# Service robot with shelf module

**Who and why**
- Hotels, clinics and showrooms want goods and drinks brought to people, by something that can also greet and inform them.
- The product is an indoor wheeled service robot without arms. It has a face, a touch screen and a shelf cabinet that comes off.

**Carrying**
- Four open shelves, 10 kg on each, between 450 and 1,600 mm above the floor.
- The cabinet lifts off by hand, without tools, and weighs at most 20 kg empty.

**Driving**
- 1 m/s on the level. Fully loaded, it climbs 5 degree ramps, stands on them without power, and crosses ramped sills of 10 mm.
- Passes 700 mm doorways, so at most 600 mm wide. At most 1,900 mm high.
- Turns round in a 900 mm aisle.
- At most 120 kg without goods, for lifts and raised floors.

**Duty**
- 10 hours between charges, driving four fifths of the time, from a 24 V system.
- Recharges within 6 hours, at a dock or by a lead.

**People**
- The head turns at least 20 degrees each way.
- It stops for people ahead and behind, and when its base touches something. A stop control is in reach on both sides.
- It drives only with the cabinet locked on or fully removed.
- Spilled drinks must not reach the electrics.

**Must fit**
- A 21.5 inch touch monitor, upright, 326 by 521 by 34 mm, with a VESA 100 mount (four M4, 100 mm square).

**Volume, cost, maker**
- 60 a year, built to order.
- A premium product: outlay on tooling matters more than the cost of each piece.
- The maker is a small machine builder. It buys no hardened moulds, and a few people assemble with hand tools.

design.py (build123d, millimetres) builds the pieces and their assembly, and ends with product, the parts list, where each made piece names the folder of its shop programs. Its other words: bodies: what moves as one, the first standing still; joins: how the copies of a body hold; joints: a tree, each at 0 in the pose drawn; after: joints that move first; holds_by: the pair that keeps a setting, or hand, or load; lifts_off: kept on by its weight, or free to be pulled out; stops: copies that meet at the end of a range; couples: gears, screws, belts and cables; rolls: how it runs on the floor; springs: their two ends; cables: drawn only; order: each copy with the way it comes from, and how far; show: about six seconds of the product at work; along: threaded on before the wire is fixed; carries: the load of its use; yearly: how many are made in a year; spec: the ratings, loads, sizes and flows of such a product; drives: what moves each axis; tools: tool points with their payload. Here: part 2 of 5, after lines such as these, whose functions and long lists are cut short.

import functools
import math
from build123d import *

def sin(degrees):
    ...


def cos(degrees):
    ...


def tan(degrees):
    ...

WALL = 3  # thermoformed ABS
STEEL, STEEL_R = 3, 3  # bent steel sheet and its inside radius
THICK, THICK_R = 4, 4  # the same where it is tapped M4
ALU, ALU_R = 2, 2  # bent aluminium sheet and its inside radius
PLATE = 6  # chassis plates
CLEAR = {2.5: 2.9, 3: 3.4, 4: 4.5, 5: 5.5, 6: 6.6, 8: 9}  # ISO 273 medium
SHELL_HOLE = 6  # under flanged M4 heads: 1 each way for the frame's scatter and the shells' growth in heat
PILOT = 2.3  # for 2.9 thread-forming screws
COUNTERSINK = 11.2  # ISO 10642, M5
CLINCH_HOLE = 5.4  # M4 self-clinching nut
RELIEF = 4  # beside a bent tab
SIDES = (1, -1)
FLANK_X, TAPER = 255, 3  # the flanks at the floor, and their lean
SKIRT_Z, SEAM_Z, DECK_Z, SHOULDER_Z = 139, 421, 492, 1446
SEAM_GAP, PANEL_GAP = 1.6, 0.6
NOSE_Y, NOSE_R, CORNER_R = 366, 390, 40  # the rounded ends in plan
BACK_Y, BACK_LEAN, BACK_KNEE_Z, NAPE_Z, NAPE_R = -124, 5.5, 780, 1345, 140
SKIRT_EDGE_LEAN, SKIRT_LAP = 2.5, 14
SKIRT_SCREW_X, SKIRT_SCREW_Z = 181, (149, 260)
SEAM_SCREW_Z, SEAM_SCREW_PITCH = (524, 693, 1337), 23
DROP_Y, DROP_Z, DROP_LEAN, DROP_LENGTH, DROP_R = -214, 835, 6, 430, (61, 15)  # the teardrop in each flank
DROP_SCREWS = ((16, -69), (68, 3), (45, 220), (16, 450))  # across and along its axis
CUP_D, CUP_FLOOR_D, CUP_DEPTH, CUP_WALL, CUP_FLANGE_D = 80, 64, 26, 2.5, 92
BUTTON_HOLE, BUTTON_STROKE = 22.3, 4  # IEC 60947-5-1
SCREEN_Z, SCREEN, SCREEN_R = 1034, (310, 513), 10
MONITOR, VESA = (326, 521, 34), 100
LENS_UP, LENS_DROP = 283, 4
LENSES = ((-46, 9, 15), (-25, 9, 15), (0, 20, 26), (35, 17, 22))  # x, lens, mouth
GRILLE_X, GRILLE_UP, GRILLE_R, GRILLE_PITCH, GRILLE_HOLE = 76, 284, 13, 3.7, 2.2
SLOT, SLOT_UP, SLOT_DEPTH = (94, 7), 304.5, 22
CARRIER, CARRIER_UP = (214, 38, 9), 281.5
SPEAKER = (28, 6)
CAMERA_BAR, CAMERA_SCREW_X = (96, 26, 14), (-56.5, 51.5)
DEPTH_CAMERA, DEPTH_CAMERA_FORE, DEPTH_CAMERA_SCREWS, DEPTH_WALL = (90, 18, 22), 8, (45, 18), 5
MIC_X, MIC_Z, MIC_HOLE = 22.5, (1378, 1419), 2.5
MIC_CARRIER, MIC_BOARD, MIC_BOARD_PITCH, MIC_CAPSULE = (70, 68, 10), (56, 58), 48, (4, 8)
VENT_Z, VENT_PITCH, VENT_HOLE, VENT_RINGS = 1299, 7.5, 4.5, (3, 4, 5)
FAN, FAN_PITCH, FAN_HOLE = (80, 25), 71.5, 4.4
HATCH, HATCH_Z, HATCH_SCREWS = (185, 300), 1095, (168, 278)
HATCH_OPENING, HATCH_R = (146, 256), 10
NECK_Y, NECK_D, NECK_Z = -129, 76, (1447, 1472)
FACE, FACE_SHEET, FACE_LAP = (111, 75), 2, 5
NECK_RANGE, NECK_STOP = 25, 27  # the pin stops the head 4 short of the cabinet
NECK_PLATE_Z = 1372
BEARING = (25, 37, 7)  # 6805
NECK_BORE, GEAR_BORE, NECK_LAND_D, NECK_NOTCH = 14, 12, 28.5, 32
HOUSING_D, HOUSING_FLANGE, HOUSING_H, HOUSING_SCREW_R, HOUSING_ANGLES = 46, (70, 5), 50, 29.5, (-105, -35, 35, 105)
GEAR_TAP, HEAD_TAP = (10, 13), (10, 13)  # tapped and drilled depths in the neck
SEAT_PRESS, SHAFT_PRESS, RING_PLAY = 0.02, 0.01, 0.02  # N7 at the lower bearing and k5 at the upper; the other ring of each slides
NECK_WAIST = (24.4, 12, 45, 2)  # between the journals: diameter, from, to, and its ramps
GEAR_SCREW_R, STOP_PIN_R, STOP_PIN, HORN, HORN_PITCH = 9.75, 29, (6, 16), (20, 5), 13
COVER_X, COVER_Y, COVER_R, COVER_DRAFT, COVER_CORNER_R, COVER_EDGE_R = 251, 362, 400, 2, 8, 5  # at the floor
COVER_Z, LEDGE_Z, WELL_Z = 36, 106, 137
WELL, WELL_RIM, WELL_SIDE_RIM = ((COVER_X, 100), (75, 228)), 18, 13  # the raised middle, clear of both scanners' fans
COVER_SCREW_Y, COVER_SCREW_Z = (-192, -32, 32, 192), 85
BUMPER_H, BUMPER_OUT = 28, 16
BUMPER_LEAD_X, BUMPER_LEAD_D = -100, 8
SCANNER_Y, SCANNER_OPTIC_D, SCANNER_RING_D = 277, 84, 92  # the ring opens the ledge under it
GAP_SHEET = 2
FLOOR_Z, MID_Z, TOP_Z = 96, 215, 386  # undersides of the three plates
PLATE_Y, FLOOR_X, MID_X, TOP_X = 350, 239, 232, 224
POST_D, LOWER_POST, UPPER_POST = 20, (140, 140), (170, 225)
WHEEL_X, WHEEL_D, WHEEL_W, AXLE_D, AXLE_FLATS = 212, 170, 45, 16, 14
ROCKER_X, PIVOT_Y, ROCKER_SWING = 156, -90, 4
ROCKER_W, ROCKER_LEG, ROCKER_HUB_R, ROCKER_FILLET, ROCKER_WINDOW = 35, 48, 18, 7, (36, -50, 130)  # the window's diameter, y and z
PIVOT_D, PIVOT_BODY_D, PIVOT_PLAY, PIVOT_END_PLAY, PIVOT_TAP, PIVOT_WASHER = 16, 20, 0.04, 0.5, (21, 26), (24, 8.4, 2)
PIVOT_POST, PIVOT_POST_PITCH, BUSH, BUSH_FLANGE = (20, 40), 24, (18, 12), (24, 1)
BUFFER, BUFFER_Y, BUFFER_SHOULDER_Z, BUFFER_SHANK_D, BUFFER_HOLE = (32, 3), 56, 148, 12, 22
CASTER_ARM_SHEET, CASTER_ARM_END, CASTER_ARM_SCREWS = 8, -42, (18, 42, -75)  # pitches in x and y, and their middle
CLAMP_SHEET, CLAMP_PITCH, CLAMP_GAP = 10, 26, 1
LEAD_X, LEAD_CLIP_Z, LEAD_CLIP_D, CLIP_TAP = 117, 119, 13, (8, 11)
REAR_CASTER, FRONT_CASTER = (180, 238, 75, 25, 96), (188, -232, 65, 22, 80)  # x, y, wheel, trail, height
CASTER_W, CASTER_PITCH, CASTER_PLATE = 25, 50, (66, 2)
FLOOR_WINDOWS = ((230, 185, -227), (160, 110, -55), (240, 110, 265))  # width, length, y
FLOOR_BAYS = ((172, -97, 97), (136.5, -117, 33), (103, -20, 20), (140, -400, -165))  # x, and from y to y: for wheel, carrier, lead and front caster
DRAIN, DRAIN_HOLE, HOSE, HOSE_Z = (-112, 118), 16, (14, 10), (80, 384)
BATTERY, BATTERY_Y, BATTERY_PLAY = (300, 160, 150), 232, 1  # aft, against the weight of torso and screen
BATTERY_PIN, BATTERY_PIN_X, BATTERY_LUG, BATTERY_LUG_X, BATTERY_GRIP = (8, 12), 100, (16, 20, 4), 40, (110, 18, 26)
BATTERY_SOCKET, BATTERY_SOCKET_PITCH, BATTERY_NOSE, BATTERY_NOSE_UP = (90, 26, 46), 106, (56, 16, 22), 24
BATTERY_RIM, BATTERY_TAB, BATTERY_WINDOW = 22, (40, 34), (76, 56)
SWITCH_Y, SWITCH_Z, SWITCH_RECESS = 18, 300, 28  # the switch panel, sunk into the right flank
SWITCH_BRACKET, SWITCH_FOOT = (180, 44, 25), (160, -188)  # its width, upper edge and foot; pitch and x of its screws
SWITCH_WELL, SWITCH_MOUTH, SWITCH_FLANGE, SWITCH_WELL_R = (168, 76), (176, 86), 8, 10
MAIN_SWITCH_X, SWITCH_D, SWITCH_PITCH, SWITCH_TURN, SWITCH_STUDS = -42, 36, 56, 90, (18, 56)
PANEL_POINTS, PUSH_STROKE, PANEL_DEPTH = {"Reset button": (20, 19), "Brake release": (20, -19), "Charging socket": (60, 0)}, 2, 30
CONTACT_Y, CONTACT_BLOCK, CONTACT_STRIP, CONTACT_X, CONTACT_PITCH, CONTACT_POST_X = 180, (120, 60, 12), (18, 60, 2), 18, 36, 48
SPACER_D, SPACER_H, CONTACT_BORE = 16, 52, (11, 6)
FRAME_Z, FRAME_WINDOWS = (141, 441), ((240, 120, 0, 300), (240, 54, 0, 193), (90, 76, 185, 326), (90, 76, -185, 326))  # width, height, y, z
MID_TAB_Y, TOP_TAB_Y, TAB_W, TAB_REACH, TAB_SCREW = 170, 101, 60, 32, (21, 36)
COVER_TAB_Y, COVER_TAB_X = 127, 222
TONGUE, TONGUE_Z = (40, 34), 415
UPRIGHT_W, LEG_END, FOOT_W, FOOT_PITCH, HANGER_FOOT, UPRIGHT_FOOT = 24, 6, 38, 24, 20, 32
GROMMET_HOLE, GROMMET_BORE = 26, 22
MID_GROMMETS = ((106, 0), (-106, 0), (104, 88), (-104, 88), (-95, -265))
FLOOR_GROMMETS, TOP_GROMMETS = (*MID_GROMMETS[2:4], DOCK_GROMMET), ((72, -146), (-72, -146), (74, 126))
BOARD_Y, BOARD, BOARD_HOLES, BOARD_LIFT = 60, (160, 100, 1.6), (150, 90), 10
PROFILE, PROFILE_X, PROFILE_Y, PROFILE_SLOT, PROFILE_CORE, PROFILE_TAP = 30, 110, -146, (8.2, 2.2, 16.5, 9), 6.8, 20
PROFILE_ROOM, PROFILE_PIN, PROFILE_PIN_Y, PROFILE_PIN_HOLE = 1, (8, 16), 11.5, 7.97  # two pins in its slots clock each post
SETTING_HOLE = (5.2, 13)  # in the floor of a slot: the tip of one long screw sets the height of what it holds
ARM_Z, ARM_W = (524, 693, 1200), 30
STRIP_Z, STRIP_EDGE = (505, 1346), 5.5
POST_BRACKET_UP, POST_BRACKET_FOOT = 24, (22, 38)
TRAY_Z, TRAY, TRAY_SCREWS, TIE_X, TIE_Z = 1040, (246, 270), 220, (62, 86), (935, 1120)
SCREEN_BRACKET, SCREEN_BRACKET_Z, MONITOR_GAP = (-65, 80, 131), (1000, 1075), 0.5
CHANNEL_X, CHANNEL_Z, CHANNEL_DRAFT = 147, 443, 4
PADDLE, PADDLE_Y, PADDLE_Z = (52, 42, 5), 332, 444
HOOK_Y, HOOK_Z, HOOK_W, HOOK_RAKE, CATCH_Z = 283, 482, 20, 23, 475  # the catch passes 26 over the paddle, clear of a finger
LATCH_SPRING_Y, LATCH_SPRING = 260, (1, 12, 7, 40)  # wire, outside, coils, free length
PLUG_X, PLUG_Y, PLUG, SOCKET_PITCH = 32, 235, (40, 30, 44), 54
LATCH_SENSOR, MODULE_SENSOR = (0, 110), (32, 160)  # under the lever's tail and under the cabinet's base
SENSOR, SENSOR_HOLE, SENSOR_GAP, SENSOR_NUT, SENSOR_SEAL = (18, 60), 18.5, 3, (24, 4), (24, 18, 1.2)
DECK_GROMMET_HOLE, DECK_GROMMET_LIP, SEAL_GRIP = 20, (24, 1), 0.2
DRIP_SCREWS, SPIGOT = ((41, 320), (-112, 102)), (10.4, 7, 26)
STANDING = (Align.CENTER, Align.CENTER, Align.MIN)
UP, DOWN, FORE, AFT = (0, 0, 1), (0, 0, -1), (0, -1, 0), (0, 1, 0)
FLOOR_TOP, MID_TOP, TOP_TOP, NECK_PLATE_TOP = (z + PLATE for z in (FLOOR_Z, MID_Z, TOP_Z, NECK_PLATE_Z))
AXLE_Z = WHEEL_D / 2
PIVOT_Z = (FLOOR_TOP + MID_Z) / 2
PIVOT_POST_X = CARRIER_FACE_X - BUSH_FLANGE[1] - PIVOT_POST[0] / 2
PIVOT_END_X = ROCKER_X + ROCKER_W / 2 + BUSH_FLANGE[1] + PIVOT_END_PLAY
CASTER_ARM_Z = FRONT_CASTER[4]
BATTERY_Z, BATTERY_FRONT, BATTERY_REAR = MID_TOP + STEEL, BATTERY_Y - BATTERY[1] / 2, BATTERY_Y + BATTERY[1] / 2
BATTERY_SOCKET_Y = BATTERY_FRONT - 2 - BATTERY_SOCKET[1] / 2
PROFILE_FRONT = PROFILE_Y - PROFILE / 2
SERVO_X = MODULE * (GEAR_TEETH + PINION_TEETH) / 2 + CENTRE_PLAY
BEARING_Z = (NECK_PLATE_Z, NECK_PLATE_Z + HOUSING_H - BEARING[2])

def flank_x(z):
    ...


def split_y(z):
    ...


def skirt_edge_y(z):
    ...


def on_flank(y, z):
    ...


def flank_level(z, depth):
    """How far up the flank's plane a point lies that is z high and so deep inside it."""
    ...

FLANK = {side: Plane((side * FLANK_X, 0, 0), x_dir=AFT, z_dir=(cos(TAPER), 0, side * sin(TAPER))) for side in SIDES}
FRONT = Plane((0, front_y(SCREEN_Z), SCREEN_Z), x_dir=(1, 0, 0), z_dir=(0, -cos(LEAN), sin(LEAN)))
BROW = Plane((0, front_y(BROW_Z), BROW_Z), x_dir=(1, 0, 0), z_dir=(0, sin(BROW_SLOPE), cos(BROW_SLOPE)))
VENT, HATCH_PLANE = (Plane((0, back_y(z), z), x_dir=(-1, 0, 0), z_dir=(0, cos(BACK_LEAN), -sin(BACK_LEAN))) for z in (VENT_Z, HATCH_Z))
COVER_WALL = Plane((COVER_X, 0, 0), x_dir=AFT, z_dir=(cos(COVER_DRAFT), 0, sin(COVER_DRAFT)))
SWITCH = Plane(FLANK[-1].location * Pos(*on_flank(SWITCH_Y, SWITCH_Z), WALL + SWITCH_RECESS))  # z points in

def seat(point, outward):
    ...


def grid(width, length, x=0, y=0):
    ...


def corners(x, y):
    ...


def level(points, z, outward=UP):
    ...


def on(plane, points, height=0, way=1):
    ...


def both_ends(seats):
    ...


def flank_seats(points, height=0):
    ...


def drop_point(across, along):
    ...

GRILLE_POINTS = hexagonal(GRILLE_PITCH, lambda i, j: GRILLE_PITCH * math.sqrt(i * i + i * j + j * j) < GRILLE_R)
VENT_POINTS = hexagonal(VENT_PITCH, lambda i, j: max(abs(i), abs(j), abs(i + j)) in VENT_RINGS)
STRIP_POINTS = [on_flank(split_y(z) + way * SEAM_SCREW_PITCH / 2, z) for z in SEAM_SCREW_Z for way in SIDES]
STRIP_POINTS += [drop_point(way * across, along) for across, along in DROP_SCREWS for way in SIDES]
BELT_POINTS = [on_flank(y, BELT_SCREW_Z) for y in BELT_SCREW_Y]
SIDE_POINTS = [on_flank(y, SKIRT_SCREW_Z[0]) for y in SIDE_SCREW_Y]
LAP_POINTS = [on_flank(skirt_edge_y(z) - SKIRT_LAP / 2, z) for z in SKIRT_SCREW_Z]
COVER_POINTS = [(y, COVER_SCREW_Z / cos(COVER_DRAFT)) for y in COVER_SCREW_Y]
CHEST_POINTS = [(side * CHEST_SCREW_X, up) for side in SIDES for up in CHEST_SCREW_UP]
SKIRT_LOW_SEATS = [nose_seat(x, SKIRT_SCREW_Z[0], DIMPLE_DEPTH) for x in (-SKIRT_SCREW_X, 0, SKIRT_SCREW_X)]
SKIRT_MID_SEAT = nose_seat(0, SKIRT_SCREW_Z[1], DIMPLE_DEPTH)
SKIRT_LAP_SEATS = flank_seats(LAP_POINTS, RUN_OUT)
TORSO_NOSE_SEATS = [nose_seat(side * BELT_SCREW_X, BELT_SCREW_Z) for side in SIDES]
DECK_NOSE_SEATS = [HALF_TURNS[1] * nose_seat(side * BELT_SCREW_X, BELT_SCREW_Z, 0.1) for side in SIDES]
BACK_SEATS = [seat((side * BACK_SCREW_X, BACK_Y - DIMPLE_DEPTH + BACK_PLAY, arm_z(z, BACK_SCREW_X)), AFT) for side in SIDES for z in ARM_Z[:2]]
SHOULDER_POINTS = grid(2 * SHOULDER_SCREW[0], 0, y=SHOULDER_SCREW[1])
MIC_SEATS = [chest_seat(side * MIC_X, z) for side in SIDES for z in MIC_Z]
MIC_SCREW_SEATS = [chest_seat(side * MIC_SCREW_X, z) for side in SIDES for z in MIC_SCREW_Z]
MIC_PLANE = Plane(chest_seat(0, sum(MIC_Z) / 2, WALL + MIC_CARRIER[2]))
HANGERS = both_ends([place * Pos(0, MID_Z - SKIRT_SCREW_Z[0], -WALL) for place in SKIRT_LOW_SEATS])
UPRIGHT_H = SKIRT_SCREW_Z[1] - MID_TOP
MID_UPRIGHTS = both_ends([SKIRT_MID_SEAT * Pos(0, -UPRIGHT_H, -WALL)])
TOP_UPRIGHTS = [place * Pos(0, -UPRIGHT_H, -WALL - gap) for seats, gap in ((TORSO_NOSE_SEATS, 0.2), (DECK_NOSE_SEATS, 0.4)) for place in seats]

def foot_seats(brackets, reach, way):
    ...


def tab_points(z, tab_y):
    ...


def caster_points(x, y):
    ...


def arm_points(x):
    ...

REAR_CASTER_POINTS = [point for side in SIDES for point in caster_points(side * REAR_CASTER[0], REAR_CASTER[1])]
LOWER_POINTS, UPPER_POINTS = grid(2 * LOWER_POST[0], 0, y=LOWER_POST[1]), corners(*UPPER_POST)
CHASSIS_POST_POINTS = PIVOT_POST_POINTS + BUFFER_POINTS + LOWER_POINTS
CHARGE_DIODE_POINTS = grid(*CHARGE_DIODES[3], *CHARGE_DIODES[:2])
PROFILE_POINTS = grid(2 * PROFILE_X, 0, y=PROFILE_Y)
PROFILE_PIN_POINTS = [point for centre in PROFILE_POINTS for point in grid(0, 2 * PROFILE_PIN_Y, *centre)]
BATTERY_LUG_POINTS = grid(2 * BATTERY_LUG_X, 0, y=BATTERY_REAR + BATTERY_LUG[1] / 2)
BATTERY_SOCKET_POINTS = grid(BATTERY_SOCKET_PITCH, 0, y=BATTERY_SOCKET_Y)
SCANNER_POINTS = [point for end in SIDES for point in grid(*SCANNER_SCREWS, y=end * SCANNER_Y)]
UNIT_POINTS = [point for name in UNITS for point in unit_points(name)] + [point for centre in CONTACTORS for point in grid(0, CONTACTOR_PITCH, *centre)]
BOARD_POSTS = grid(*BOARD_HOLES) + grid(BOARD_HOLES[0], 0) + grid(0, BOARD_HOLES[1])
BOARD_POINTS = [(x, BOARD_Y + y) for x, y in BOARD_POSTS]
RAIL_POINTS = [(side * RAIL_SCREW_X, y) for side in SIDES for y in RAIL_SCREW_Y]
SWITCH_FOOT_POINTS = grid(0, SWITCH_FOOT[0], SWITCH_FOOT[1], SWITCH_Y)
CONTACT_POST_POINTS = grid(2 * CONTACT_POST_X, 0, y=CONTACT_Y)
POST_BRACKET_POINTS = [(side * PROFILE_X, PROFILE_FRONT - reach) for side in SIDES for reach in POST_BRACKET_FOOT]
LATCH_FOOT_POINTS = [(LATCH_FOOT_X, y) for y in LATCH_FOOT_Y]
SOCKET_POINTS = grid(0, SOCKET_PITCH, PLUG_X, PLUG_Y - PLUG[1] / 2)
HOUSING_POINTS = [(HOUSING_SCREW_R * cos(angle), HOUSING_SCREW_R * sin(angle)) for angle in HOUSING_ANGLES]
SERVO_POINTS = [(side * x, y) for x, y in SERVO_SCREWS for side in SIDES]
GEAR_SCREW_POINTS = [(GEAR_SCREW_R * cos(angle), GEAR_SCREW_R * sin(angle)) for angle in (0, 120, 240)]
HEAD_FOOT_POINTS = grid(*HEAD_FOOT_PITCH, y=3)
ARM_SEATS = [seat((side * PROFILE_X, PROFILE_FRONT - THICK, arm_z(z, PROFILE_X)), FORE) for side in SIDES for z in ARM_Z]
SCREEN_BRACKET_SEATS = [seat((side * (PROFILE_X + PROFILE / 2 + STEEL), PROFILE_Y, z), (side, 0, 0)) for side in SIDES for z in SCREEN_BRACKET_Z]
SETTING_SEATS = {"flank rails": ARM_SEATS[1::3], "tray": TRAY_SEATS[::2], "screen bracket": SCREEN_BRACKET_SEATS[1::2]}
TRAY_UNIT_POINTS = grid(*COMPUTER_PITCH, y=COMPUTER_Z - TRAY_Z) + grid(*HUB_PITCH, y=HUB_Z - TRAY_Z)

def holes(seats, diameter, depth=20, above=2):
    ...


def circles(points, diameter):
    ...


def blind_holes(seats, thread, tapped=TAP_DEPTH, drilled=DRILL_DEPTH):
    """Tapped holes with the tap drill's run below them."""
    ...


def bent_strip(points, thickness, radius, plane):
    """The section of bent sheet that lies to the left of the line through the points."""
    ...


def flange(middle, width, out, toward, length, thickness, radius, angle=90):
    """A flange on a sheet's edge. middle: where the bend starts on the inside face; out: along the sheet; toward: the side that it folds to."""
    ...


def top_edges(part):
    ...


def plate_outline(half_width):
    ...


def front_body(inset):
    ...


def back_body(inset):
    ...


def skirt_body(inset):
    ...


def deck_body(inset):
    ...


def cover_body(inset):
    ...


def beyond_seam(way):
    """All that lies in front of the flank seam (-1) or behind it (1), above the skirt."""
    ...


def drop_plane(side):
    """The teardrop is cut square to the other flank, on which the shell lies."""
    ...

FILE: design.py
def teardrop():
    with BuildSketch() as outline:
        with BuildLine():
            spread = math.degrees(math.asin((DROP_R[0] - DROP_R[1]) / DROP_LENGTH))
            low = CenterArc((0, 0), DROP_R[0], 180 - spread - DROP_LEAN, 180 + 2 * spread)
            tip = CenterArc((DROP_LENGTH * sin(DROP_LEAN), DROP_LENGTH * cos(DROP_LEAN)), DROP_R[1], spread - DROP_LEAN, 180 - 2 * spread)
            Line(low @ 1, tip @ 0)
            Line(tip @ 1, low @ 0)
        make_face()
    return outline.sketch


def cut_teardrops():
    for side in SIDES:
        extrude(drop_plane(side) * teardrop(), amount=70, both=True, mode=Mode.SUBTRACT)


def cut_neck_notch():
    """Under the collar, square to the seam."""
    with Locations(Plane((0, NECK_Y, SHOULDER_Z - WALL / 2), x_dir=FRONT.x_dir, z_dir=FRONT.z_dir)):
        Box(NECK_NOTCH, 20, NECK_NOTCH, mode=Mode.SUBTRACT)


def before_seam(seats):
    return [place for place in seats if place.position.Y < split_y(place.position.Z)]


def behind_seam(seats):
    return [place for place in seats if split_y(place.position.Z) < place.position.Y < BACK_Y]


STRIP_SEATS, BELT_SEATS = flank_seats(STRIP_POINTS), flank_seats(BELT_POINTS)
FRONT_WALL_SEATS = before_seam(BELT_SEATS) + TORSO_NOSE_SEATS + level(SHOULDER_POINTS, SHOULDER_Z)
BACK_WALL_SEATS = behind_seam(BELT_SEATS) + BACK_SEATS
TORSO_FRONT_SEATS, TORSO_BACK_SEATS = before_seam(STRIP_SEATS) + FRONT_WALL_SEATS, behind_seam(STRIP_SEATS) + BACK_WALL_SEATS
DECK_SEATS = [place for place in BELT_SEATS if place.position.Y > BACK_Y] + DECK_NOSE_SEATS
SKIRT_SEATS = SKIRT_LOW_SEATS + [SKIRT_MID_SEAT] + SKIRT_LAP_SEATS
COVER_SEATS = [place for place in both_ends(on(COVER_WALL, COVER_POINTS)) if place.position.Y < 0]


# ---------------------------------------------------------------- thermoformed shells, in the robot's own coordinates
def front_openings():
    with BuildSketch() as openings:
        RectangleRounded(*SCREEN, SCREEN_R)
        with Locations((0, SLOT_UP)):
            SlotOverall(*SLOT)
        for x, _, mouth in LENSES:
            with Locations((x, LENS_UP - LENS_DROP)):
                Circle(mouth / 2)
    return openings.sketch


def make_torso_front():
    with BuildPart() as part:
        add(front_body(0))
        add(front_body(WALL), mode=Mode.SUBTRACT)
        extrude(beyond_seam(-1), amount=FLANK_X, both=True, mode=Mode.INTERSECT)
        cut_teardrops()
        cut_neck_notch()
        extrude(FRONT * front_openings(), amount=SLOT_DEPTH, both=True, mode=Mode.SUBTRACT)
        for side in SIDES:
            holes(on(FRONT, [(side * GRILLE_X + x, GRILLE_UP + y) for x, y in GRILLE_POINTS]), GRILLE_HOLE, 5)
        holes(TORSO_FRONT_SEATS, SHELL_HOLE, 5)
        holes(on(FRONT, CHEST_POINTS) + MIC_SCREW_SEATS, CLEAR[3], 5)
        holes(MIC_SEATS, MIC_HOLE, 5)
    return part.part


def make_torso_back():
    with BuildPart() as part:
        add(back_body(0))
        add(back_body(WALL), mode=Mode.SUBTRACT)
        extrude(beyond_seam(1), amount=FLANK_X, both=True, mode=Mode.INTERSECT)
        cut_teardrops()
        with BuildSketch(HATCH_PLANE):
            RectangleRounded(*HATCH_OPENING, HATCH_R)
        extrude(amount=5, both=True, mode=Mode.SUBTRACT)
        cut_neck_notch()
        holes(on(VENT, VENT_POINTS), VENT_HOLE, 5)
        holes(TORSO_BACK_SEATS, SHELL_HOLE, 5)
        holes(on(VENT, grid(FAN_PITCH, FAN_PITCH)) + on(HATCH_PLANE, grid(*HATCH_SCREWS)), CLEAR[4], 5)
    return part.part


def make_end_skirt():
    top = SEAM_Z - SEAM_GAP / 2
    with BuildPart() as part:
        add(skirt_body(0))
        add(skirt_body(WALL), mode=Mode.SUBTRACT)
        with BuildSketch(Plane.YZ):
            Polygon((-500, SKIRT_Z), (skirt_edge_y(SKIRT_Z), SKIRT_Z), (skirt_edge_y(top), top), (-500, top), align=None)
        extrude(amount=FLANK_X, both=True, mode=Mode.INTERSECT)
        holes(SKIRT_SEATS, SHELL_HOLE, 5)
    return part.part


def deck_openings():
    with BuildSketch() as openings:
        with Locations((0, PADDLE_Y)):
            RectangleRounded(PADDLE[0] + 3, PADDLE[1] + 4, 6)
        with Locations((0, HOOK_Y + HOOK_W / 2 + 5)):
            SlotOverall(HOOK_W + 20, 8, rotation=90)
        with Locations((PLUG_X, PLUG_Y - PLUG[1] / 2)):
            RectangleRounded(PLUG[0] + 4, PLUG[1] + 4, 4)
        with Locations(*RAIL_POINTS):
            Circle(DECK_GROMMET_HOLE / 2)
        with Locations(MODULE_SENSOR):
            Circle(SENSOR_HOLE / 2)
    return openings.sketch


def make_deck():
    with BuildPart() as part:
        add(deck_body(0))
        add(deck_body(WALL), mode=Mode.SUBTRACT)
        with Locations((0, BACK_Y + PANEL_GAP, SEAM_Z + SEAM_GAP / 2)):
            Box(2 * FLANK_X, 2 * NOSE_Y, 100, align=(Align.CENTER, Align.MIN, Align.MIN), mode=Mode.INTERSECT)
        extrude(Plane.XY.offset(CHANNEL_Z) * deck_openings(), amount=4, both=True, mode=Mode.SUBTRACT)
        holes(DECK_SEATS, SHELL_HOLE, 5)
    return part.part


def well_opening():
    """Its rim is narrower beside the wheels."""
    (x0, y0), (x1, y1) = WELL
    x0, y0 = x0 + WELL_RIM - WELL_SIDE_RIM, y0 - (WELL_RIM - WELL_SIDE_RIM) * (y1 - y0) / (x0 - x1)
    with BuildSketch() as opening:
        Polygon((x0, y0), (x1, y1), (-x1, y1), (-x0, y0), (-x0, -y0), (-x1, -y1), (x1, -y1), (x0, -y0), align=None)
        offset(amount=-WELL_RIM, kind=Kind.INTERSECTION)
        fillet(opening.vertices(), 12)
    return opening.sketch


BUMPER_LEAD = Location((0, COVER_R - COVER_Y, COVER_Z + BUMPER_H / 2), (0, 0, math.degrees(math.asin(BUMPER_LEAD_X / COVER_R)))) * seat((0, -COVER_R, 0), FORE)


def make_chassis_cover():
    with BuildPart() as part:
        add(cover_body(0))
        add(cover_body(WALL), mode=Mode.SUBTRACT)
        with Locations((0, -PANEL_GAP / 2, COVER_Z)):
            Box(2 * FLANK_X, 2 * NOSE_Y, 200, align=(Align.CENTER, Align.MAX, Align.MIN), mode=Mode.INTERSECT)
        extrude(Plane.XY.offset(WELL_Z) * well_opening(), amount=4, both=True, mode=Mode.SUBTRACT)
        holes(level([(0, -SCANNER_Y)], LEDGE_Z), SCANNER_RING_D, WALL + 1)
        holes(COVER_SEATS, CLEAR[4], 5)
        holes([BUMPER_LEAD], BUMPER_LEAD_D, 8)
    return part.part


# ---------------------------------------------------------------- flat plastic panels
def make_side_skirt():
    levels = (SKIRT_Z, SEAM_Z - SEAM_GAP / 2)
    with BuildPart() as part:
        with BuildSketch():
            Polygon(*[on_flank(way * (skirt_edge_y(z) + PANEL_GAP), z) for way, zs in ((-1, levels), (1, levels[::-1])) for z in zs], align=None)
            circles(SIDE_POINTS, SHELL_HOLE)
        extrude(amount=WALL)
    return part.part


def make_switch_skirt():
    """The right side skirt, with the opening of the switch panel."""
    with BuildPart() as part:
        add(make_side_skirt())
        with BuildSketch():
            with Locations(on_flank(SWITCH_Y, SWITCH_Z)):
                RectangleRounded(*SWITCH_MOUTH, SWITCH_WELL_R)
        extrude(amount=WALL, mode=Mode.SUBTRACT)
    return part.part


def make_skirt_tongue():
    """Bonded behind a side skirt; it reaches up behind the shell above."""
    with BuildPart() as part:
        with BuildSketch():
            RectangleRounded(*TONGUE, 4)
        extrude(amount=WALL)
    return part.part


def strip_edge(way):
    """The front (-1) or rear (1) edge of the strip behind the flank seam, from the bottom up."""
    low, middle, top = ([(split_y(z) + way * (SEAM_SCREW_PITCH / 2 + STRIP_EDGE), z / cos(TAPER))] for z in (STRIP_Z[0], SEAM_SCREW_Z[1], STRIP_Z[1]))
    reach = STRIP_EDGE - 0.5
    drop = [drop_point(way * (across + reach + grow), along + shift) for (across, along), grow, shifts in
            zip(DROP_SCREWS, (24, 0, 0, 1), ((0,), (-12, 12), (0,), (0,))) for shift in shifts]
    return low + middle + drop + top


def make_flank_insert():
    """Black inside the teardrop; it runs on behind the whole seam."""
    with BuildPart() as part:
        with BuildSketch():
            Polygon(*strip_edge(1), *strip_edge(-1)[::-1], align=None)
            circles(STRIP_POINTS, SHELL_HOLE)
            circles([drop_point(0, 0)], CUP_FLANGE_D + 0.4)
        extrude(amount=WALL)
    return part.part


def make_hatch():
    with BuildPart() as part:
        with BuildSketch():
            RectangleRounded(*HATCH, 8)
            circles(grid(*HATCH_SCREWS), CLEAR[4])
        extrude(amount=WALL)
    return part.part


def make_gap_plate():
    """Closes the scanner gap from above."""
    with BuildPart() as part:
        with BuildSketch():
            add(plate_outline(FLOOR_X))
            split(bisect_by=Plane.XZ.offset(WELL[0][1] + 10))
            add(well_opening(), mode=Mode.SUBTRACT)
            with Locations((0, -(SCANNER_Y + NOSE_Y) / 2)):
                SlotCenterToCenter(NOSE_Y - SCANNER_Y, SCANNER_OPTIC_D + 4, rotation=90, mode=Mode.SUBTRACT)
        extrude(amount=GAP_SHEET)
    return part.part


def make_face_window():
    with BuildPart() as part:
        with BuildSketch():
            Ellipse(*FACE)
        extrude(amount=FACE_SHEET)
    return part.part


# ---------------------------------------------------------------- chassis
def make_floor_plate():
    with BuildPart() as part:
        with BuildSketch():
            add(plate_outline(FLOOR_X))
            for side in SIDES:
                for x, y0, y1 in FLOOR_BAYS:
                    with Locations((side * (x + FLOOR_X / 2), (y0 + y1) / 2)):
                        RectangleRounded(FLOOR_X, y1 - y0, 6, mode=Mode.SUBTRACT)
            for width, length, y in FLOOR_WINDOWS:
                with Locations((0, y)):
                    RectangleRounded(width, length, 25, mode=Mode.SUBTRACT)
            circles(FLOOR_GROMMETS, GROMMET_HOLE)
            circles([DRAIN], DRAIN_HOLE)
            circles(REAR_CASTER_POINTS, 6)
            circles(CHASSIS_POST_POINTS + CONTACT_POST_POINTS, CLEAR[6])
            circles(corners(COVER_TAB_X, COVER_TAB_Y), 5)
            circles(CHARGE_DIODE_POINTS, 4)
        extrude(amount=PLATE)
    return part.part


def plan_of(seats):
    return [(place.position.X, place.position.Y) for place in seats]


def make_mid_plate():
    with BuildPart() as part:
        with BuildSketch():
            add(plate_outline(MID_X))
            circles(MID_GROMMETS, GROMMET_HOLE)
            circles([DRAIN], DRAIN_HOLE)
            circles(CHASSIS_POST_POINTS + UPPER_POINTS, CLEAR[6])
            circles(PROFILE_POINTS, CLEAR[8])
            circles(PROFILE_PIN_POINTS, PROFILE_PIN_HOLE)
            circles(tab_points(MID_TOP, MID_TAB_Y) + BATTERY_LUG_POINTS, 5)
            circles(SWITCH_FOOT_POINTS + BATTERY_SOCKET_POINTS, 4)
            circles(UNIT_POINTS + plan_of(foot_seats(HANGERS, HANGER_FOOT, -1) + foot_seats(MID_UPRIGHTS, UPRIGHT_FOOT, 1)), 4)
            circles(BOARD_POINTS, 3)
        extrude(amount=PLATE)
        with Locations(*level(SCANNER_POINTS, PLATE)):
            CounterSinkHole(CLEAR[5] / 2, COUNTERSINK / 2, PLATE, counter_sink_angle=90)
    return part.part


def make_top_plate():
    with BuildPart() as part:
        with BuildSketch():
            add(plate_outline(TOP_X))
            with Locations(*PROFILE_POINTS):
                RectangleRounded(PROFILE + 2 * PROFILE_ROOM, PROFILE + 2 * PROFILE_ROOM, 2, mode=Mode.SUBTRACT)
            with Locations((0, -250)):  # air rises into the torso here
                RectangleRounded(240, 70, 20, mode=Mode.SUBTRACT)
            circles(TOP_GROMMETS, GROMMET_HOLE)
            circles([DRAIN], DRAIN_HOLE)
            circles([LATCH_SENSOR], SENSOR_HOLE)
            circles(UPPER_POINTS + RAIL_POINTS, CLEAR[6])
            circles(tab_points(TOP_Z, TOP_TAB_Y), CLEAR[4])
            circles(POST_BRACKET_POINTS + LATCH_FOOT_POINTS, 5)
            circles(SOCKET_POINTS + [(0, LATCH_SPRING_Y), *DRIP_SCREWS] + plan_of(foot_seats(TOP_UPRIGHTS, UPRIGHT_FOOT, 1)), 4)
        extrude(amount=PLATE)
    return part.part


def post(diameter, height):
    with BuildPart() as part:
        Cylinder(diameter / 2, height, align=STANDING)
        chamfer(part.edges().filter_by(GeomType.CIRCLE), 0.5)
        blind_holes([seat((0, 0, 0), DOWN), seat((0, 0, height), UP)], 6)
    return part.part


def make_lower_post():
    return post(POST_D, MID_Z - FLOOR_TOP)


def make_upper_post():
    return post(POST_D, TOP_Z - MID_TOP)


def make_spacer():
    return post(SPACER_D, SPACER_H)


def make_buffer_post():
    """Its shank passes through the carrier's nose, between the two buffers that end the rocker's swing."""
    height, shoulder = MID_Z - FLOOR_TOP, BUFFER_SHOULDER_Z - FLOOR_TOP
    with BuildPart() as part:
        Cylinder(BUFFER_SHANK_D / 2, shoulder, align=STANDING)
        with Locations((0, 0, shoulder)):
            Cylinder(BUFFER[0] / 2, height - shoulder, align=STANDING)
        rims = part.edges().filter_by(GeomType.CIRCLE).sort_by(Axis.Z)
        chamfer([rims[0], rims[-1]], 0.5)
        blind_holes([seat((0, 0, 0), DOWN), seat((0, 0, height), UP)], 6)
    return part.part


PIVOT_POST_H = MID_Z - FLOOR_TOP
PIVOT_POST_SEATS = level(grid(0, PIVOT_POST_PITCH), PIVOT_POST_H / 2) + level(grid(0, PIVOT_POST_PITCH), -PIVOT_POST_H / 2, DOWN)
SET_SCREW_SEAT = seat((0, -PIVOT_POST[1] / 2, 0), FORE)


def make_pivot_post():
    """About the shaft, which a set screw keeps from turning."""
    with BuildPart() as part:
        Box(*PIVOT_POST, PIVOT_POST_H)
        Cylinder(PIVOT_D / 2, PIVOT_POST[0], rotation=(0, 90, 0), mode=Mode.SUBTRACT)
        chamfer(part.edges().filter_by(GeomType.CIRCLE), 0.5)
        holes([SET_SCREW_SEAT], 6, PIVOT_POST[1] / 2)
        blind_holes(PIVOT_POST_SEATS, 6)
    return part.part


def make_pivot_shaft():
    """Carries both rockers, so that their moments meet in it and not in the plates. Its shoulders lie between the posts."""
    with BuildPart() as part:
        Cylinder((PIVOT_D - PIVOT_PLAY) / 2, 2 * PIVOT_END_X)
        chamfer(part.edges().filter_by(GeomType.CIRCLE), 1)
        Cylinder(PIVOT_BODY_D / 2, 2 * PIVOT_POST_X - PIVOT_POST[0])
        blind_holes([seat((0, 0, way * PIVOT_END_X), (0, 0, way)) for way in SIDES], 8, *PIVOT_TAP)
    return part.part


CARRIER_PIVOT = Vector(PIVOT_Y, PIVOT_Z - AXLE_Z)
CARRIER_FOOT, CARRIER_SOLE = CLAMP_GAP - AXLE_D / 2, CASTER_ARM_Z + CASTER_ARM_SHEET - AXLE_Z

LEAD_CLIP_SEATS = [seat((side * ROCKER_W / 2, 0, LEAD_CLIP_Z - AXLE_Z), (side, 0, 0)) for side in SIDES]


def carrier_outline():
    """Seen along the axle. Each face of the nose lies flat on its buffer at that end of the swing."""
    def nose(z, way):
        ends = (BUFFER_Y + BUFFER[0] / 2 + 2, BUFFER_Y - BUFFER[0] / 2 - 4)
        return [CARRIER_PIVOT + Vector(y - PIVOT_Y, z - PIVOT_Z).rotate(Axis.Z, way * ROCKER_SWING) for y in ends]

    lower, upper = nose(FLOOR_TOP + BUFFER[1], 1), nose(BUFFER_SHOULDER_Z - BUFFER[1], -1)
    leg, front, top = ROCKER_LEG / 2, PIVOT_Y - ROCKER_HUB_R, CARRIER_PIVOT.Y + ROCKER_HUB_R
    throat, crown = (leg, lower[1].Y - (lower[1].X - leg) * tan(ROCKER_SWING)), (front, top)
    with BuildSketch() as outline:
        Polygon((front, CARRIER_SOLE), (-leg, CARRIER_SOLE), (-leg, CARRIER_FOOT), (leg, CARRIER_FOOT), throat, lower[0], *upper,
                (PIVOT_Y + ROCKER_HUB_R, top), crown, align=None)
        for corner, radius in ((crown, ROCKER_HUB_R), ((-leg, CARRIER_SOLE), ROCKER_FILLET), (throat, ROCKER_FILLET), (upper[1], ROCKER_FILLET)):
            fillet(outline.vertices().sort_by_distance(Vector(corner))[0], radius)
    return outline.sketch


def make_wheel_carrier():
    """The body of a rocker, about the axle, which it takes by its flats; the same for both sides."""
    diameter, y, z = ROCKER_WINDOW
    with BuildPart() as part:
        with BuildSketch(Plane.YZ):
            add(carrier_outline())
            circles([CARRIER_PIVOT], BUSH[0])
            circles([(y, z - AXLE_Z)], diameter)
        extrude(amount=ROCKER_W / 2, both=True)
        chamfer([edge for edge in part.edges().filter_by(GeomType.CIRCLE) if abs(edge.radius - BUSH[0] / 2) < 0.01], 0.5)
        Box(ROCKER_W, AXLE_FLATS + 0.1, AXLE_D, mode=Mode.SUBTRACT)
        holes(level([(0, BUFFER_Y)], 0, DOWN), BUFFER_HOLE, CARRIER_PIVOT.Y)
        blind_holes(level(grid(0, CLAMP_PITCH), CARRIER_FOOT, DOWN) + level(arm_points(0), CARRIER_SOLE, DOWN), 6)
        blind_holes(LEAD_CLIP_SEATS, 4, *CLIP_TAP)
    return part.part


def make_caster_arm():
    """Reaches forward from a carrier's sole to its caster, under the floor plate; turned over, it serves the right side."""
    x, y, half = FRONT_CASTER[0] - ROCKER_X, FRONT_CASTER[1], CASTER_PLATE[0] / 2
    with BuildPart() as part:
        with BuildSketch() as plan:
            Polygon((ROCKER_W / 2, CASTER_ARM_END), (-ROCKER_W / 2, CASTER_ARM_END), (-ROCKER_W / 2, PIVOT_Y - ROCKER_HUB_R),
                    (x - half, y - half), (x + half, y - half), (x + half, y + half), align=None)
            fillet(plan.vertices(), 6)
            circles(arm_points(0), CLEAR[6])
            circles(caster_points(x, y), 6)
        extrude(amount=CASTER_ARM_SHEET)
    return part.part


def make_axle_clamp():
    with BuildPart() as part:
        with BuildSketch():
            RectangleRounded(ROCKER_W - 5, ROCKER_LEG, 3)
            circles(grid(0, CLAMP_PITCH), CLEAR[6])
        extrude(amount=CLAMP_SHEET)
    return part.part


def tube(outside, inside, length):
    with BuildPart() as part:
        with BuildSketch():
            Circle(outside / 2)
            Circle(inside / 2, mode=Mode.SUBTRACT)
        extrude(amount=length)
    return part.part


def make_battery_tray():
    """Guides the battery in from behind, until its pins stand in the two tabs and its socket has mated."""
    half, start, end = BATTERY[0] / 2 + BATTERY_PLAY - STEEL_R, BATTERY_FRONT + STEEL_R, BATTERY_REAR - 12
    with BuildPart() as part:
        with BuildSketch():
            with Locations((0, start + RELIEF)):
                Rectangle(2 * half, end - start - RELIEF, align=(Align.CENTER, Align.MIN))
            with Locations((0, BATTERY_SOCKET_Y - BATTERY_SOCKET[1] / 2)):
                RectangleRounded(BATTERY_SOCKET_PITCH + 18, 50, 4, align=(Align.CENTER, Align.MIN))
            with Locations(*grid(2 * BATTERY_PIN_X, 0, y=start)):
                Rectangle(BATTERY_TAB[0], 10, align=(Align.CENTER, Align.MIN))
            with Locations(*grid(2 * BATTERY_LUG_X, 0, y=BATTERY_REAR + BATTERY_LUG[1])):
                RectangleRounded(BATTERY_LUG[0] + 18, 50, 4, align=(Align.CENTER, Align.MAX))
            with Locations(*grid(2 * BATTERY_PIN_X - 16, 0, y=BATTERY_Y), (0, BATTERY_Y - 28)):
                RectangleRounded(*BATTERY_WINDOW, 10, mode=Mode.SUBTRACT)
            circles([(x, y) for x, y in SCANNER_POINTS if y > 0], 12)
            circles(BATTERY_LUG_POINTS, CLEAR[5])
            circles(BATTERY_SOCKET_POINTS, CLEAR[4])
        extrude(amount=STEEL)
        for side in SIDES:
            add(flange((side * half, (start + RELIEF + end) / 2, STEEL), end - start - RELIEF, (side, 0, 0), UP, BATTERY_RIM, STEEL, STEEL_R))
            add(flange((side * BATTERY_PIN_X, start, STEEL), BATTERY_TAB[0], FORE, UP, BATTERY_TAB[1], STEEL, STEEL_R))
        holes([seat((side * BATTERY_PIN_X, BATTERY_FRONT, STEEL + BATTERY_NOSE_UP), AFT) for side in SIDES], BATTERY_PIN[0] + 2 * BATTERY_PLAY, STEEL + 1)
    return part.part


def make_switch_bracket():
    """Stands on the mid plate, parallel to the right flank."""
    width, top, foot = SWITCH_BRACKET
    reach = STEEL + STEEL_R
    start = (MID_TOP + reach - SWITCH.origin.Z + reach * sin(TAPER)) / cos(TAPER)
    to_panel = SWITCH.location.inverse()
    with BuildPart() as part:
        with BuildSketch() as face:
            with Locations((0, start)):
                Rectangle(width, top - start, align=(Align.CENTER, Align.MIN))
            fillet(face.vertices().group_by(Axis.Y)[-1], 6)
            circles([(MAIN_SWITCH_X, 0)], SWITCH_D + 1)
            circles(grid(SWITCH_PITCH, 0, MAIN_SWITCH_X), CLINCH_HOLE)
            circles(PANEL_POINTS.values(), BUTTON_HOLE)
        extrude(amount=STEEL)
        add(flange((0, start, STEEL), width, FORE, UP, foot, STEEL, STEEL_R, 90 + TAPER))
        holes([to_panel * place for place in level(SWITCH_FOOT_POINTS, MID_TOP + STEEL)], CLEAR[4], STEEL + 1)
    return part.part


def tab_notch(centre, start, width, height):
    """The window that a tab is bent out of, with its reliefs."""
    with BuildSketch() as notch:
        with Locations((centre, start - 3)):
            RectangleRounded(width + 2 * RELIEF, height, 1.5, align=(Align.CENTER, Align.MIN))
        with Locations((centre, start)):
            Rectangle(width, 10, align=(Align.CENTER, Align.MAX), mode=Mode.SUBTRACT)
    return notch.sketch


SIDE_FRAME = FLANK[1].offset(-WALL - THICK)
COVER_RAIL = COVER_WALL.offset(-WALL - THICK)


def make_side_frame():
    """Lies behind a flank and takes the screws of the skirts and the belt line there; the same both ways round."""
    tabs = [(way * y, flank_level(z - THICK_R, WALL + THICK + THICK_R), height) for way in SIDES
            for y, z, height in ((MID_TAB_Y, MID_TOP, TAB_REACH + 16), (TOP_TAB_Y, TOP_Z - THICK, 100))]
    tapped = {(way * y, up) for y, up in SIDE_POINTS + LAP_POINTS + BELT_POINTS for way in SIDES}
    feet = level(tab_points(MID_TOP, MID_TAB_Y), MID_TOP + THICK), level(tab_points(TOP_Z, TOP_TAB_Y), TOP_Z)
    with BuildPart() as part:
        with BuildSketch():
            Polygon(*[on_flank(way * (skirt_edge_y(z) - SKIRT_LAP), z) for way, zs in ((-1, FRAME_Z), (1, FRAME_Z[::-1])) for z in zs], align=None)
            for width, height, y, z in FRAME_WINDOWS:
                with Locations(on_flank(y, z)):
                    RectangleRounded(width, height, 20, mode=Mode.SUBTRACT)
            for y, start, height in tabs:
                add(tab_notch(y, start, TAB_W, height), mode=Mode.SUBTRACT)
            circles(sorted(tapped), 4)
        extrude(amount=THICK)
        for y, start, _ in tabs:
            add(flange((y, start, 0), TAB_W, AFT, DOWN, TAB_REACH, THICK, THICK_R, 90 - TAPER))
        for seats, diameter in zip(feet, (CLEAR[5], 4)):
            holes([SIDE_FRAME.location.inverse() * place for place in seats if place.position.X > 0], diameter, THICK + 1)
    return part.part


def make_cover_rail():
    start = (FLOOR_Z - THICK - THICK_R + (WALL + THICK + THICK_R) * sin(COVER_DRAFT)) / cos(COVER_DRAFT)
    with BuildPart() as part:
        with BuildSketch():
            with Locations((0, COVER_POINTS[0][1])):
                RectangleRounded(2 * COVER_SCREW_Y[-1] + 20, 30, 4)
            for way in SIDES:
                add(tab_notch(way * COVER_TAB_Y, start, TAB_W / 2, 30), mode=Mode.SUBTRACT)
            circles(COVER_POINTS, 4)
        extrude(amount=THICK)
        for way in SIDES:
            add(flange((way * COVER_TAB_Y, start, 0), TAB_W / 2, AFT, DOWN, TAB_REACH - 8, THICK, THICK_R, 90 - COVER_DRAFT))
        holes([COVER_RAIL.location.inverse() * place for place in level(grid(0, 2 * COVER_TAB_Y, COVER_TAB_X), FLOOR_Z)], CLEAR[5], THICK + 1)
    return part.part


def shell_bracket(height, width, reach, way):
    """An angle whose leg takes one screw of a shell. y is up, z points to the shell, and the foot lies on y = 0."""
    with BuildPart() as part:
        path = [(0, way * (height + LEG_END)), (0, 0), (reach, 0)]
        extrude(bent_strip(path[::way], THICK, THICK_R, Plane((0, 0, 0), x_dir=DOWN, z_dir=(1, 0, 0))), amount=width / 2, both=True)
        with BuildSketch(Plane((0, 0, -reach), x_dir=(1, 0, 0), z_dir=(0, way, 0))):
            RectangleRounded(FOOT_W, 14, 3)
        extrude(amount=THICK)
        holes(foot_seats([Location()], reach, way), CLEAR[4], THICK + 1)
        holes([seat((0, way * height, 0), UP)], 4, THICK + 1)
    return part.part


def make_skirt_hanger():
    return shell_bracket(MID_Z - SKIRT_SCREW_Z[0], FOOT_W, HANGER_FOOT, -1)


def make_shell_bracket():
    return shell_bracket(UPRIGHT_H, UPRIGHT_W, UPRIGHT_FOOT, 1)


def make_contact_block():
    with BuildPart() as part:
        Box(*CONTACT_BLOCK, align=STANDING)
        with Locations(*grid(2 * CONTACT_X, 0)):
            Box(CONTACT_STRIP[0] + 0.4, CONTACT_BLOCK[1], CONTACT_STRIP[2], mode=Mode.SUBTRACT)
        holes(level(grid(2 * CONTACT_X, CONTACT_PITCH), 0, DOWN), CLEAR[4])
        holes(level(grid(2 * CONTACT_POST_X, 0), 0, DOWN), CLEAR[6])
        holes(level(grid(2 * CONTACT_POST_X, 0), 0, DOWN), *CONTACT_BORE)
    return part.part


def make_contact_strip():
    with BuildPart() as part:
        with BuildSketch():
            RectangleRounded(*CONTACT_STRIP[:2], 4)
            circles(grid(0, CONTACT_PITCH), 4)
        extrude(amount=CONTACT_STRIP[2])
    return part.part


def make_power_board():
    with BuildPart() as part:
        with BuildSketch():
            Rectangle(*BOARD[:2])
            circles(BOARD_POSTS, 3.2)
        extrude(amount=BOARD[2])
    return part.part


# ---------------------------------------------------------------- torso frame
def profile_section():
    """A 30 x 30 frame profile with slots of 8."""
    mouth, lip, room, depth = PROFILE_SLOT
    half = [(mouth / 2, 1), (mouth / 2, -lip), (room / 2, -lip), (room / 2, -2 * lip), (room / 2 - depth + 2 * lip, -depth)]
    with BuildSketch() as section:
        RectangleRounded(PROFILE, PROFILE, 2)
        with Locations(*[Rot(0, 0, angle) * Pos(0, PROFILE / 2) for angle in (0, 90, 180, 270)]):
            Polygon(*half[::-1], *[(-x, y) for x, y in half], align=None, mode=Mode.SUBTRACT)
        Circle(PROFILE_CORE / 2, mode=Mode.SUBTRACT)
    return section.sketch


POST_SETTING_SEATS = [seat(Vector(way) * PROFILE / 2 + (0, 0, SETTING_SEATS[job][0].position.Z - MID_TOP), way)
                      for job, way in (("flank rails", FORE), ("tray", FORE), ("screen bracket", (1, 0, 0)), ("screen bracket", (-1, 0, 0)))]


def make_torso_post():
    length = NECK_PLATE_Z - MID_TOP
    with BuildPart() as part:
        extrude(profile_section(), amount=length)
        holes([seat((0, 0, 0), DOWN), seat((0, 0, length), UP)], 8, PROFILE_TAP)
        holes(POST_SETTING_SEATS, *SETTING_HOLE)
    return part.part


def make_post_bracket():
    with BuildPart() as part:
        path = [(-POST_BRACKET_FOOT[1] - 9, 0), (0, 0), (0, POST_BRACKET_UP + 14)]
        extrude(bent_strip(path, STEEL, STEEL_R, Plane.YZ), amount=PROFILE / 2, both=True)
        holes(level([(0, -reach) for reach in POST_BRACKET_FOOT], STEEL) + [seat((0, -STEEL, POST_BRACKET_UP), FORE)], CLEAR[5], STEEL + 1)
    return part.part


FLANK_RAIL = {side: FLANK[side].offset(-side * (2 * WALL + THICK)) for side in SIDES}


@functools.cache
def make_left_flank_rail():
    """Takes the screws along the seam and the blow on the stop button, and reaches in to the post with three arms."""
    start, rear = PROFILE_FRONT - THICK - THICK_R, strip_edge(1)
    arms = [z / cos(TAPER) for z in ARM_Z]
    lug, low, top = rear[5][1], rear[0][1], rear[-1][1]
    edge = start - 3
    outline = [(edge, low), (edge, rear[2][1]), *rear[3:5], (edge, rear[4][1] + 70), (edge, lug - 18), (rear[5][0], lug - 8), (rear[5][0], lug + 8),
               (edge, lug + 18), (edge, arms[2] + ARM_W), *rear[6:], *strip_edge(-1)[::-1]]
    with BuildPart() as part:
        with BuildSketch():
            Polygon(*outline, align=None)
            for up in arms:
                with Locations((start, up)):
                    Rectangle(10, ARM_W, align=(Align.MAX, Align.CENTER))
            circles(STRIP_POINTS, 4)
            circles([drop_point(0, 0)], CUP_D + 2 * CUP_WALL + 1)
        extrude(amount=THICK)
        for z, up in zip(ARM_Z, arms):
            reach = flank_x(z) - 2 * WALL - THICK - THICK_R - PROFILE_X + 12
            add(flange((start, up, 0), ARM_W, (1, 0, 0), DOWN, round(reach), THICK, THICK_R))
        to_rail = FLANK_RAIL[1].location.inverse()
        holes([to_rail * place for place in ARM_SEATS if place.position.X > 0], CLEAR[5], THICK + 1)
        holes([to_rail * seat((place.position.X, PROFILE_FRONT, place.position.Z), AFT) for place in BACK_SEATS if place.position.X > 0], 4, THICK + 1)
    return part.part


def make_right_flank_rail():
    with BuildPart() as part:
        mirror(make_left_flank_rail(), about=Plane.XY)
    return part.part


MONITOR_BACK = FRONT.offset(-WALL - MONITOR_GAP - MONITOR[2])


def make_screen_bracket():
    """VESA 100."""
    low, high, depth = SCREEN_BRACKET
    half, reach = PROFILE_X + PROFILE / 2 + STEEL, depth - WALL - MONITOR_GAP - MONITOR[2]
    with BuildPart() as part:
        path = [(half, -reach), (half, 0), (-half, 0), (-half, -reach)]
        extrude(bent_strip(path, STEEL, STEEL_R, Plane.XZ.offset(-high)), amount=high - low, dir=FORE)
        holes(level(grid(VESA, VESA), 0), CLEAR[4], STEEL + 1)
        holes(level([(0, 0)], 0), 80, STEEL + 1)
        holes([MONITOR_BACK.location.inverse() * place for place in SCREEN_BRACKET_SEATS], CLEAR[5], STEEL + 1)
    return part.part


def make_computer_tray():
    """Its units are screwed on from behind, through the hatch; the slots take cable ties."""
    with BuildPart() as part:
        with BuildSketch():
            RectangleRounded(*TRAY, 6)
            circles(grid(2 * PROFILE_X, TRAY_SCREWS), CLEAR[5])
            circles(TRAY_UNIT_POINTS, CLINCH_HOLE)
            with Locations(*[(side * x, z - TRAY_Z) for side in SIDES for x in TIE_X for z in TIE_Z]):
                SlotOverall(8, 3, rotation=90, mode=Mode.SUBTRACT)
        extrude(amount=ALU)
    return part.part


# ---------------------------------------------------------------- sintered carriers and cups
def make_button_cup():
    """Its flange lies flush in the flank insert and bears on the rail; z points out."""
    floor, inner = 2 * WALL - CUP_DEPTH, CUP_D / 2
    with BuildPart() as part:
        with BuildSketch(Plane.XZ):
            Polygon((BUTTON_HOLE / 2, floor - CUP_WALL), (CUP_FLOOR_D / 2 + CUP_WALL, floor - CUP_WALL), (inner + CUP_WALL, 0), (CUP_FLANGE_D / 2, 0),
                    (CUP_FLANGE_D / 2, WALL), (inner, WALL), (CUP_FLOOR_D / 2, floor), (BUTTON_HOLE / 2, floor), align=None)
        revolve(axis=Axis.Z)
    return part.part


def make_switch_well():
    """Bonded behind the right skirt."""
    depth = SWITCH_RECESS - 0.5
    with BuildPart() as part:
        with BuildSketch():
            RectangleRounded(*[size + 2 * SWITCH_FLANGE for size in SWITCH_MOUTH], SWITCH_WELL_R + SWITCH_FLANGE)
        extrude(amount=CUP_WALL)
        for wall, mode in ((CUP_WALL, Mode.ADD), (0, Mode.SUBTRACT)):
            for z, outline in ((0, SWITCH_MOUTH), (depth, SWITCH_WELL)):
                with BuildSketch(Plane.XY.offset(z)):
                    RectangleRounded(*[size + 2 * wall for size in outline], SWITCH_WELL_R + wall)
            loft(ruled=True, mode=mode)
    return part.part


CARRIER_BACK = -WALL - CARRIER[2]
DEPTH_CAMERA_BACK = DEPTH_CAMERA[1] / 2 - DEPTH_CAMERA_FORE
CAMERA_SEATS = on(FRONT, [(x, LENS_UP) for x in CAMERA_SCREW_X], CARRIER_BACK - 3, -1)
DEPTH_CAMERA_SEATS = [BROW.location * seat((side * DEPTH_CAMERA_SCREWS[0] / 2, DEPTH_CAMERA_BACK + DEPTH_WALL, DEPTH_CAMERA_SCREWS[1]), AFT) for side in SIDES]


def make_sensor_carrier():
    """Behind the chest: a funnel to each lens, seats for two speakers, and a wall for the depth camera under the brow."""
    to_front = FRONT.location.inverse()
    with BuildPart() as part:
        with BuildSketch(Plane.XY.offset(CARRIER_BACK)):
            with Locations((0, CARRIER_UP)):
                RectangleRounded(*CARRIER[:2], 4)
        extrude(amount=CARRIER[2])
        with Locations((0, CARRIER_UP + CARRIER[1] / 2, CARRIER_BACK)):
            Box(DEPTH_CAMERA_SCREWS[0] + 16, 18, 6, align=STANDING)
        with Locations(to_front * BROW.location * Pos(0, DEPTH_CAMERA_BACK, 2 * WALL + 1)):
            Box(DEPTH_CAMERA_SCREWS[0] + 16, DEPTH_WALL, DEPTH_CAMERA[2] - WALL - 1, align=(Align.CENTER, Align.MIN, Align.MIN))
        for x, lens, mouth in LENSES:
            for up, z, diameter in ((LENS_UP - LENS_DROP, -WALL, mouth), (LENS_UP, CARRIER_BACK + 3, lens + 0.4)):
                with BuildSketch(Plane.XY.offset(z)):
                    with Locations((x, up)):
                        Circle(diameter / 2)
            loft(mode=Mode.SUBTRACT)
            holes(level([(x, LENS_UP)], CARRIER_BACK, DOWN), lens + 0.4, 3)
        speakers = level(grid(2 * GRILLE_X, 0, y=GRILLE_UP), CARRIER_BACK, DOWN)
        holes(speakers, SPEAKER[0] + 0.4, SPEAKER[1])
        holes(speakers, SPEAKER[0] - 3)
        holes(level(CHEST_POINTS, -WALL), PILOT)
        holes([to_front * place for place in CAMERA_SEATS], PILOT, 11)
        holes([to_front * place for place in DEPTH_CAMERA_SEATS], CLEAR[3], DEPTH_WALL + 1)
    return part.part


MIC_POINTS = [tuple(MIC_PLANE.to_local_coords((place * Pos(0, 0, -WALL)).position))[:2] for place in MIC_SEATS]
MIC_BOARD_SEATS = on(MIC_PLANE, grid(0, MIC_BOARD_PITCH), -BOARD[2], -1)


def make_microphone_carrier():
    """Follows the inside of the chest, and holds a microphone behind each hole."""
    with BuildPart() as part:
        with BuildSketch(MIC_PLANE):
            RectangleRounded(*MIC_CARRIER[:2], 3)
        extrude(amount=2 * MIC_CARRIER[2])
        add(front_body(WALL), mode=Mode.INTERSECT)
        holes(on(MIC_PLANE, MIC_POINTS, 0, -1), MIC_CAPSULE[0] + 0.4)
        holes(MIC_SCREW_SEATS + MIC_BOARD_SEATS, PILOT)
    return part.part


def stop_sector():
    """The pin in the gear meets its flanks."""
    half = NECK_STOP + math.degrees(math.asin(STOP_PIN[0] / 2 / STOP_PIN_R))
    with BuildSketch() as sector:
        with BuildLine():
            rim = CenterArc((0, 0), STOP_PIN_R + STOP_PIN[0] / 2 + 0.6, 180 - half, 2 * half)
            Polyline(rim @ 1, (0, 0), rim @ 0)
        make_face()
    return sector.sketch


def make_neck_plate():
    with BuildPart() as part:
        with BuildSketch():
            radius = HOUSING_FLANGE[0] / 2 + 5
            with Locations((0, -10)):
                RectangleRounded(2 * PROFILE_X + PROFILE + 4, 56, 6)
            Circle(radius)
            Circle(HOUSING_D / 2 + 0.15, mode=Mode.SUBTRACT)
            circles([(SERVO_X, 0)], HORN[0] + 2)
            add(stop_sector(), mode=Mode.SUBTRACT)
            circles([(x, y - NECK_Y) for x, y in PROFILE_POINTS], CLEAR[8])
            circles(HOUSING_POINTS + [(x, y - NECK_Y) for x, y in SHOULDER_POINTS], 4)
            circles([(SERVO_X + x, y) for x, y in SERVO_POINTS], CLEAR[2.5])
        extrude(amount=PLATE)
    return part.part


def make_neck_housing():
    with BuildPart() as part:
        Cylinder(HOUSING_D / 2, HOUSING_H, align=STANDING)
        with Locations((0, 0, PLATE)):
            Cylinder(HOUSING_FLANGE[0] / 2, HOUSING_FLANGE[1], align=STANDING)
        holes(level([(0, 0)], 0, DOWN), BEARING[1] - SEAT_PRESS, BEARING[2])
        holes(level([(0, 0)], HOUSING_H), BEARING[1] + RING_PLAY, BEARING[2])
        holes(level([(0, 0)], HOUSING_H), BEARING[1] - 3, HOUSING_H)
        chamfer(top_edges(part) + part.faces().sort_by(Axis.Z)[0].edges(), 0.5)
        holes(level(HOUSING_POINTS, PLATE + HOUSING_FLANGE[1]), CLEAR[4], HOUSING_FLANGE[1] + 1)
    return part.part


NECK_FOOT_Z = BEARING_Z[0] - 3
NECK_LEVELS = [z - NECK_FOOT_Z for z in (BEARING_Z[1] + BEARING[2], *NECK_Z)]


def make_neck():
    """The upper bearing passes freely over the lower journal; with the gear off, the neck lifts out with it."""
    land, collar, top = NECK_LEVELS
    waist, start, end, ramp = NECK_WAIST
    lower, upper = BEARING[0] - RING_PLAY, BEARING[0] + SHAFT_PRESS
    outline = [(0, 0), (lower, 0), (lower, start), (waist, start + ramp), (waist, end - ramp), (upper, end), (upper, land), (NECK_LAND_D, land),
               (NECK_LAND_D, collar), (NECK_D, collar), (NECK_D, top), (0, top)]
    with BuildPart() as part:
        with BuildSketch(Plane.XZ):
            Polygon(*[(diameter / 2, z) for diameter, z in outline], align=None)
        revolve(axis=Axis.Z)
        rims = part.edges().filter_by(GeomType.CIRCLE).sort_by(Axis.Z)
        chamfer([rims[0], rims[-1]], 0.5)
        holes(level([(0, 0)], top), NECK_BORE, top)
        blind_holes(level(GEAR_SCREW_POINTS, 0, DOWN), 3, *GEAR_TAP)
        blind_holes(level(HEAD_FOOT_POINTS, top), 4, *HEAD_TAP)
    return part.part
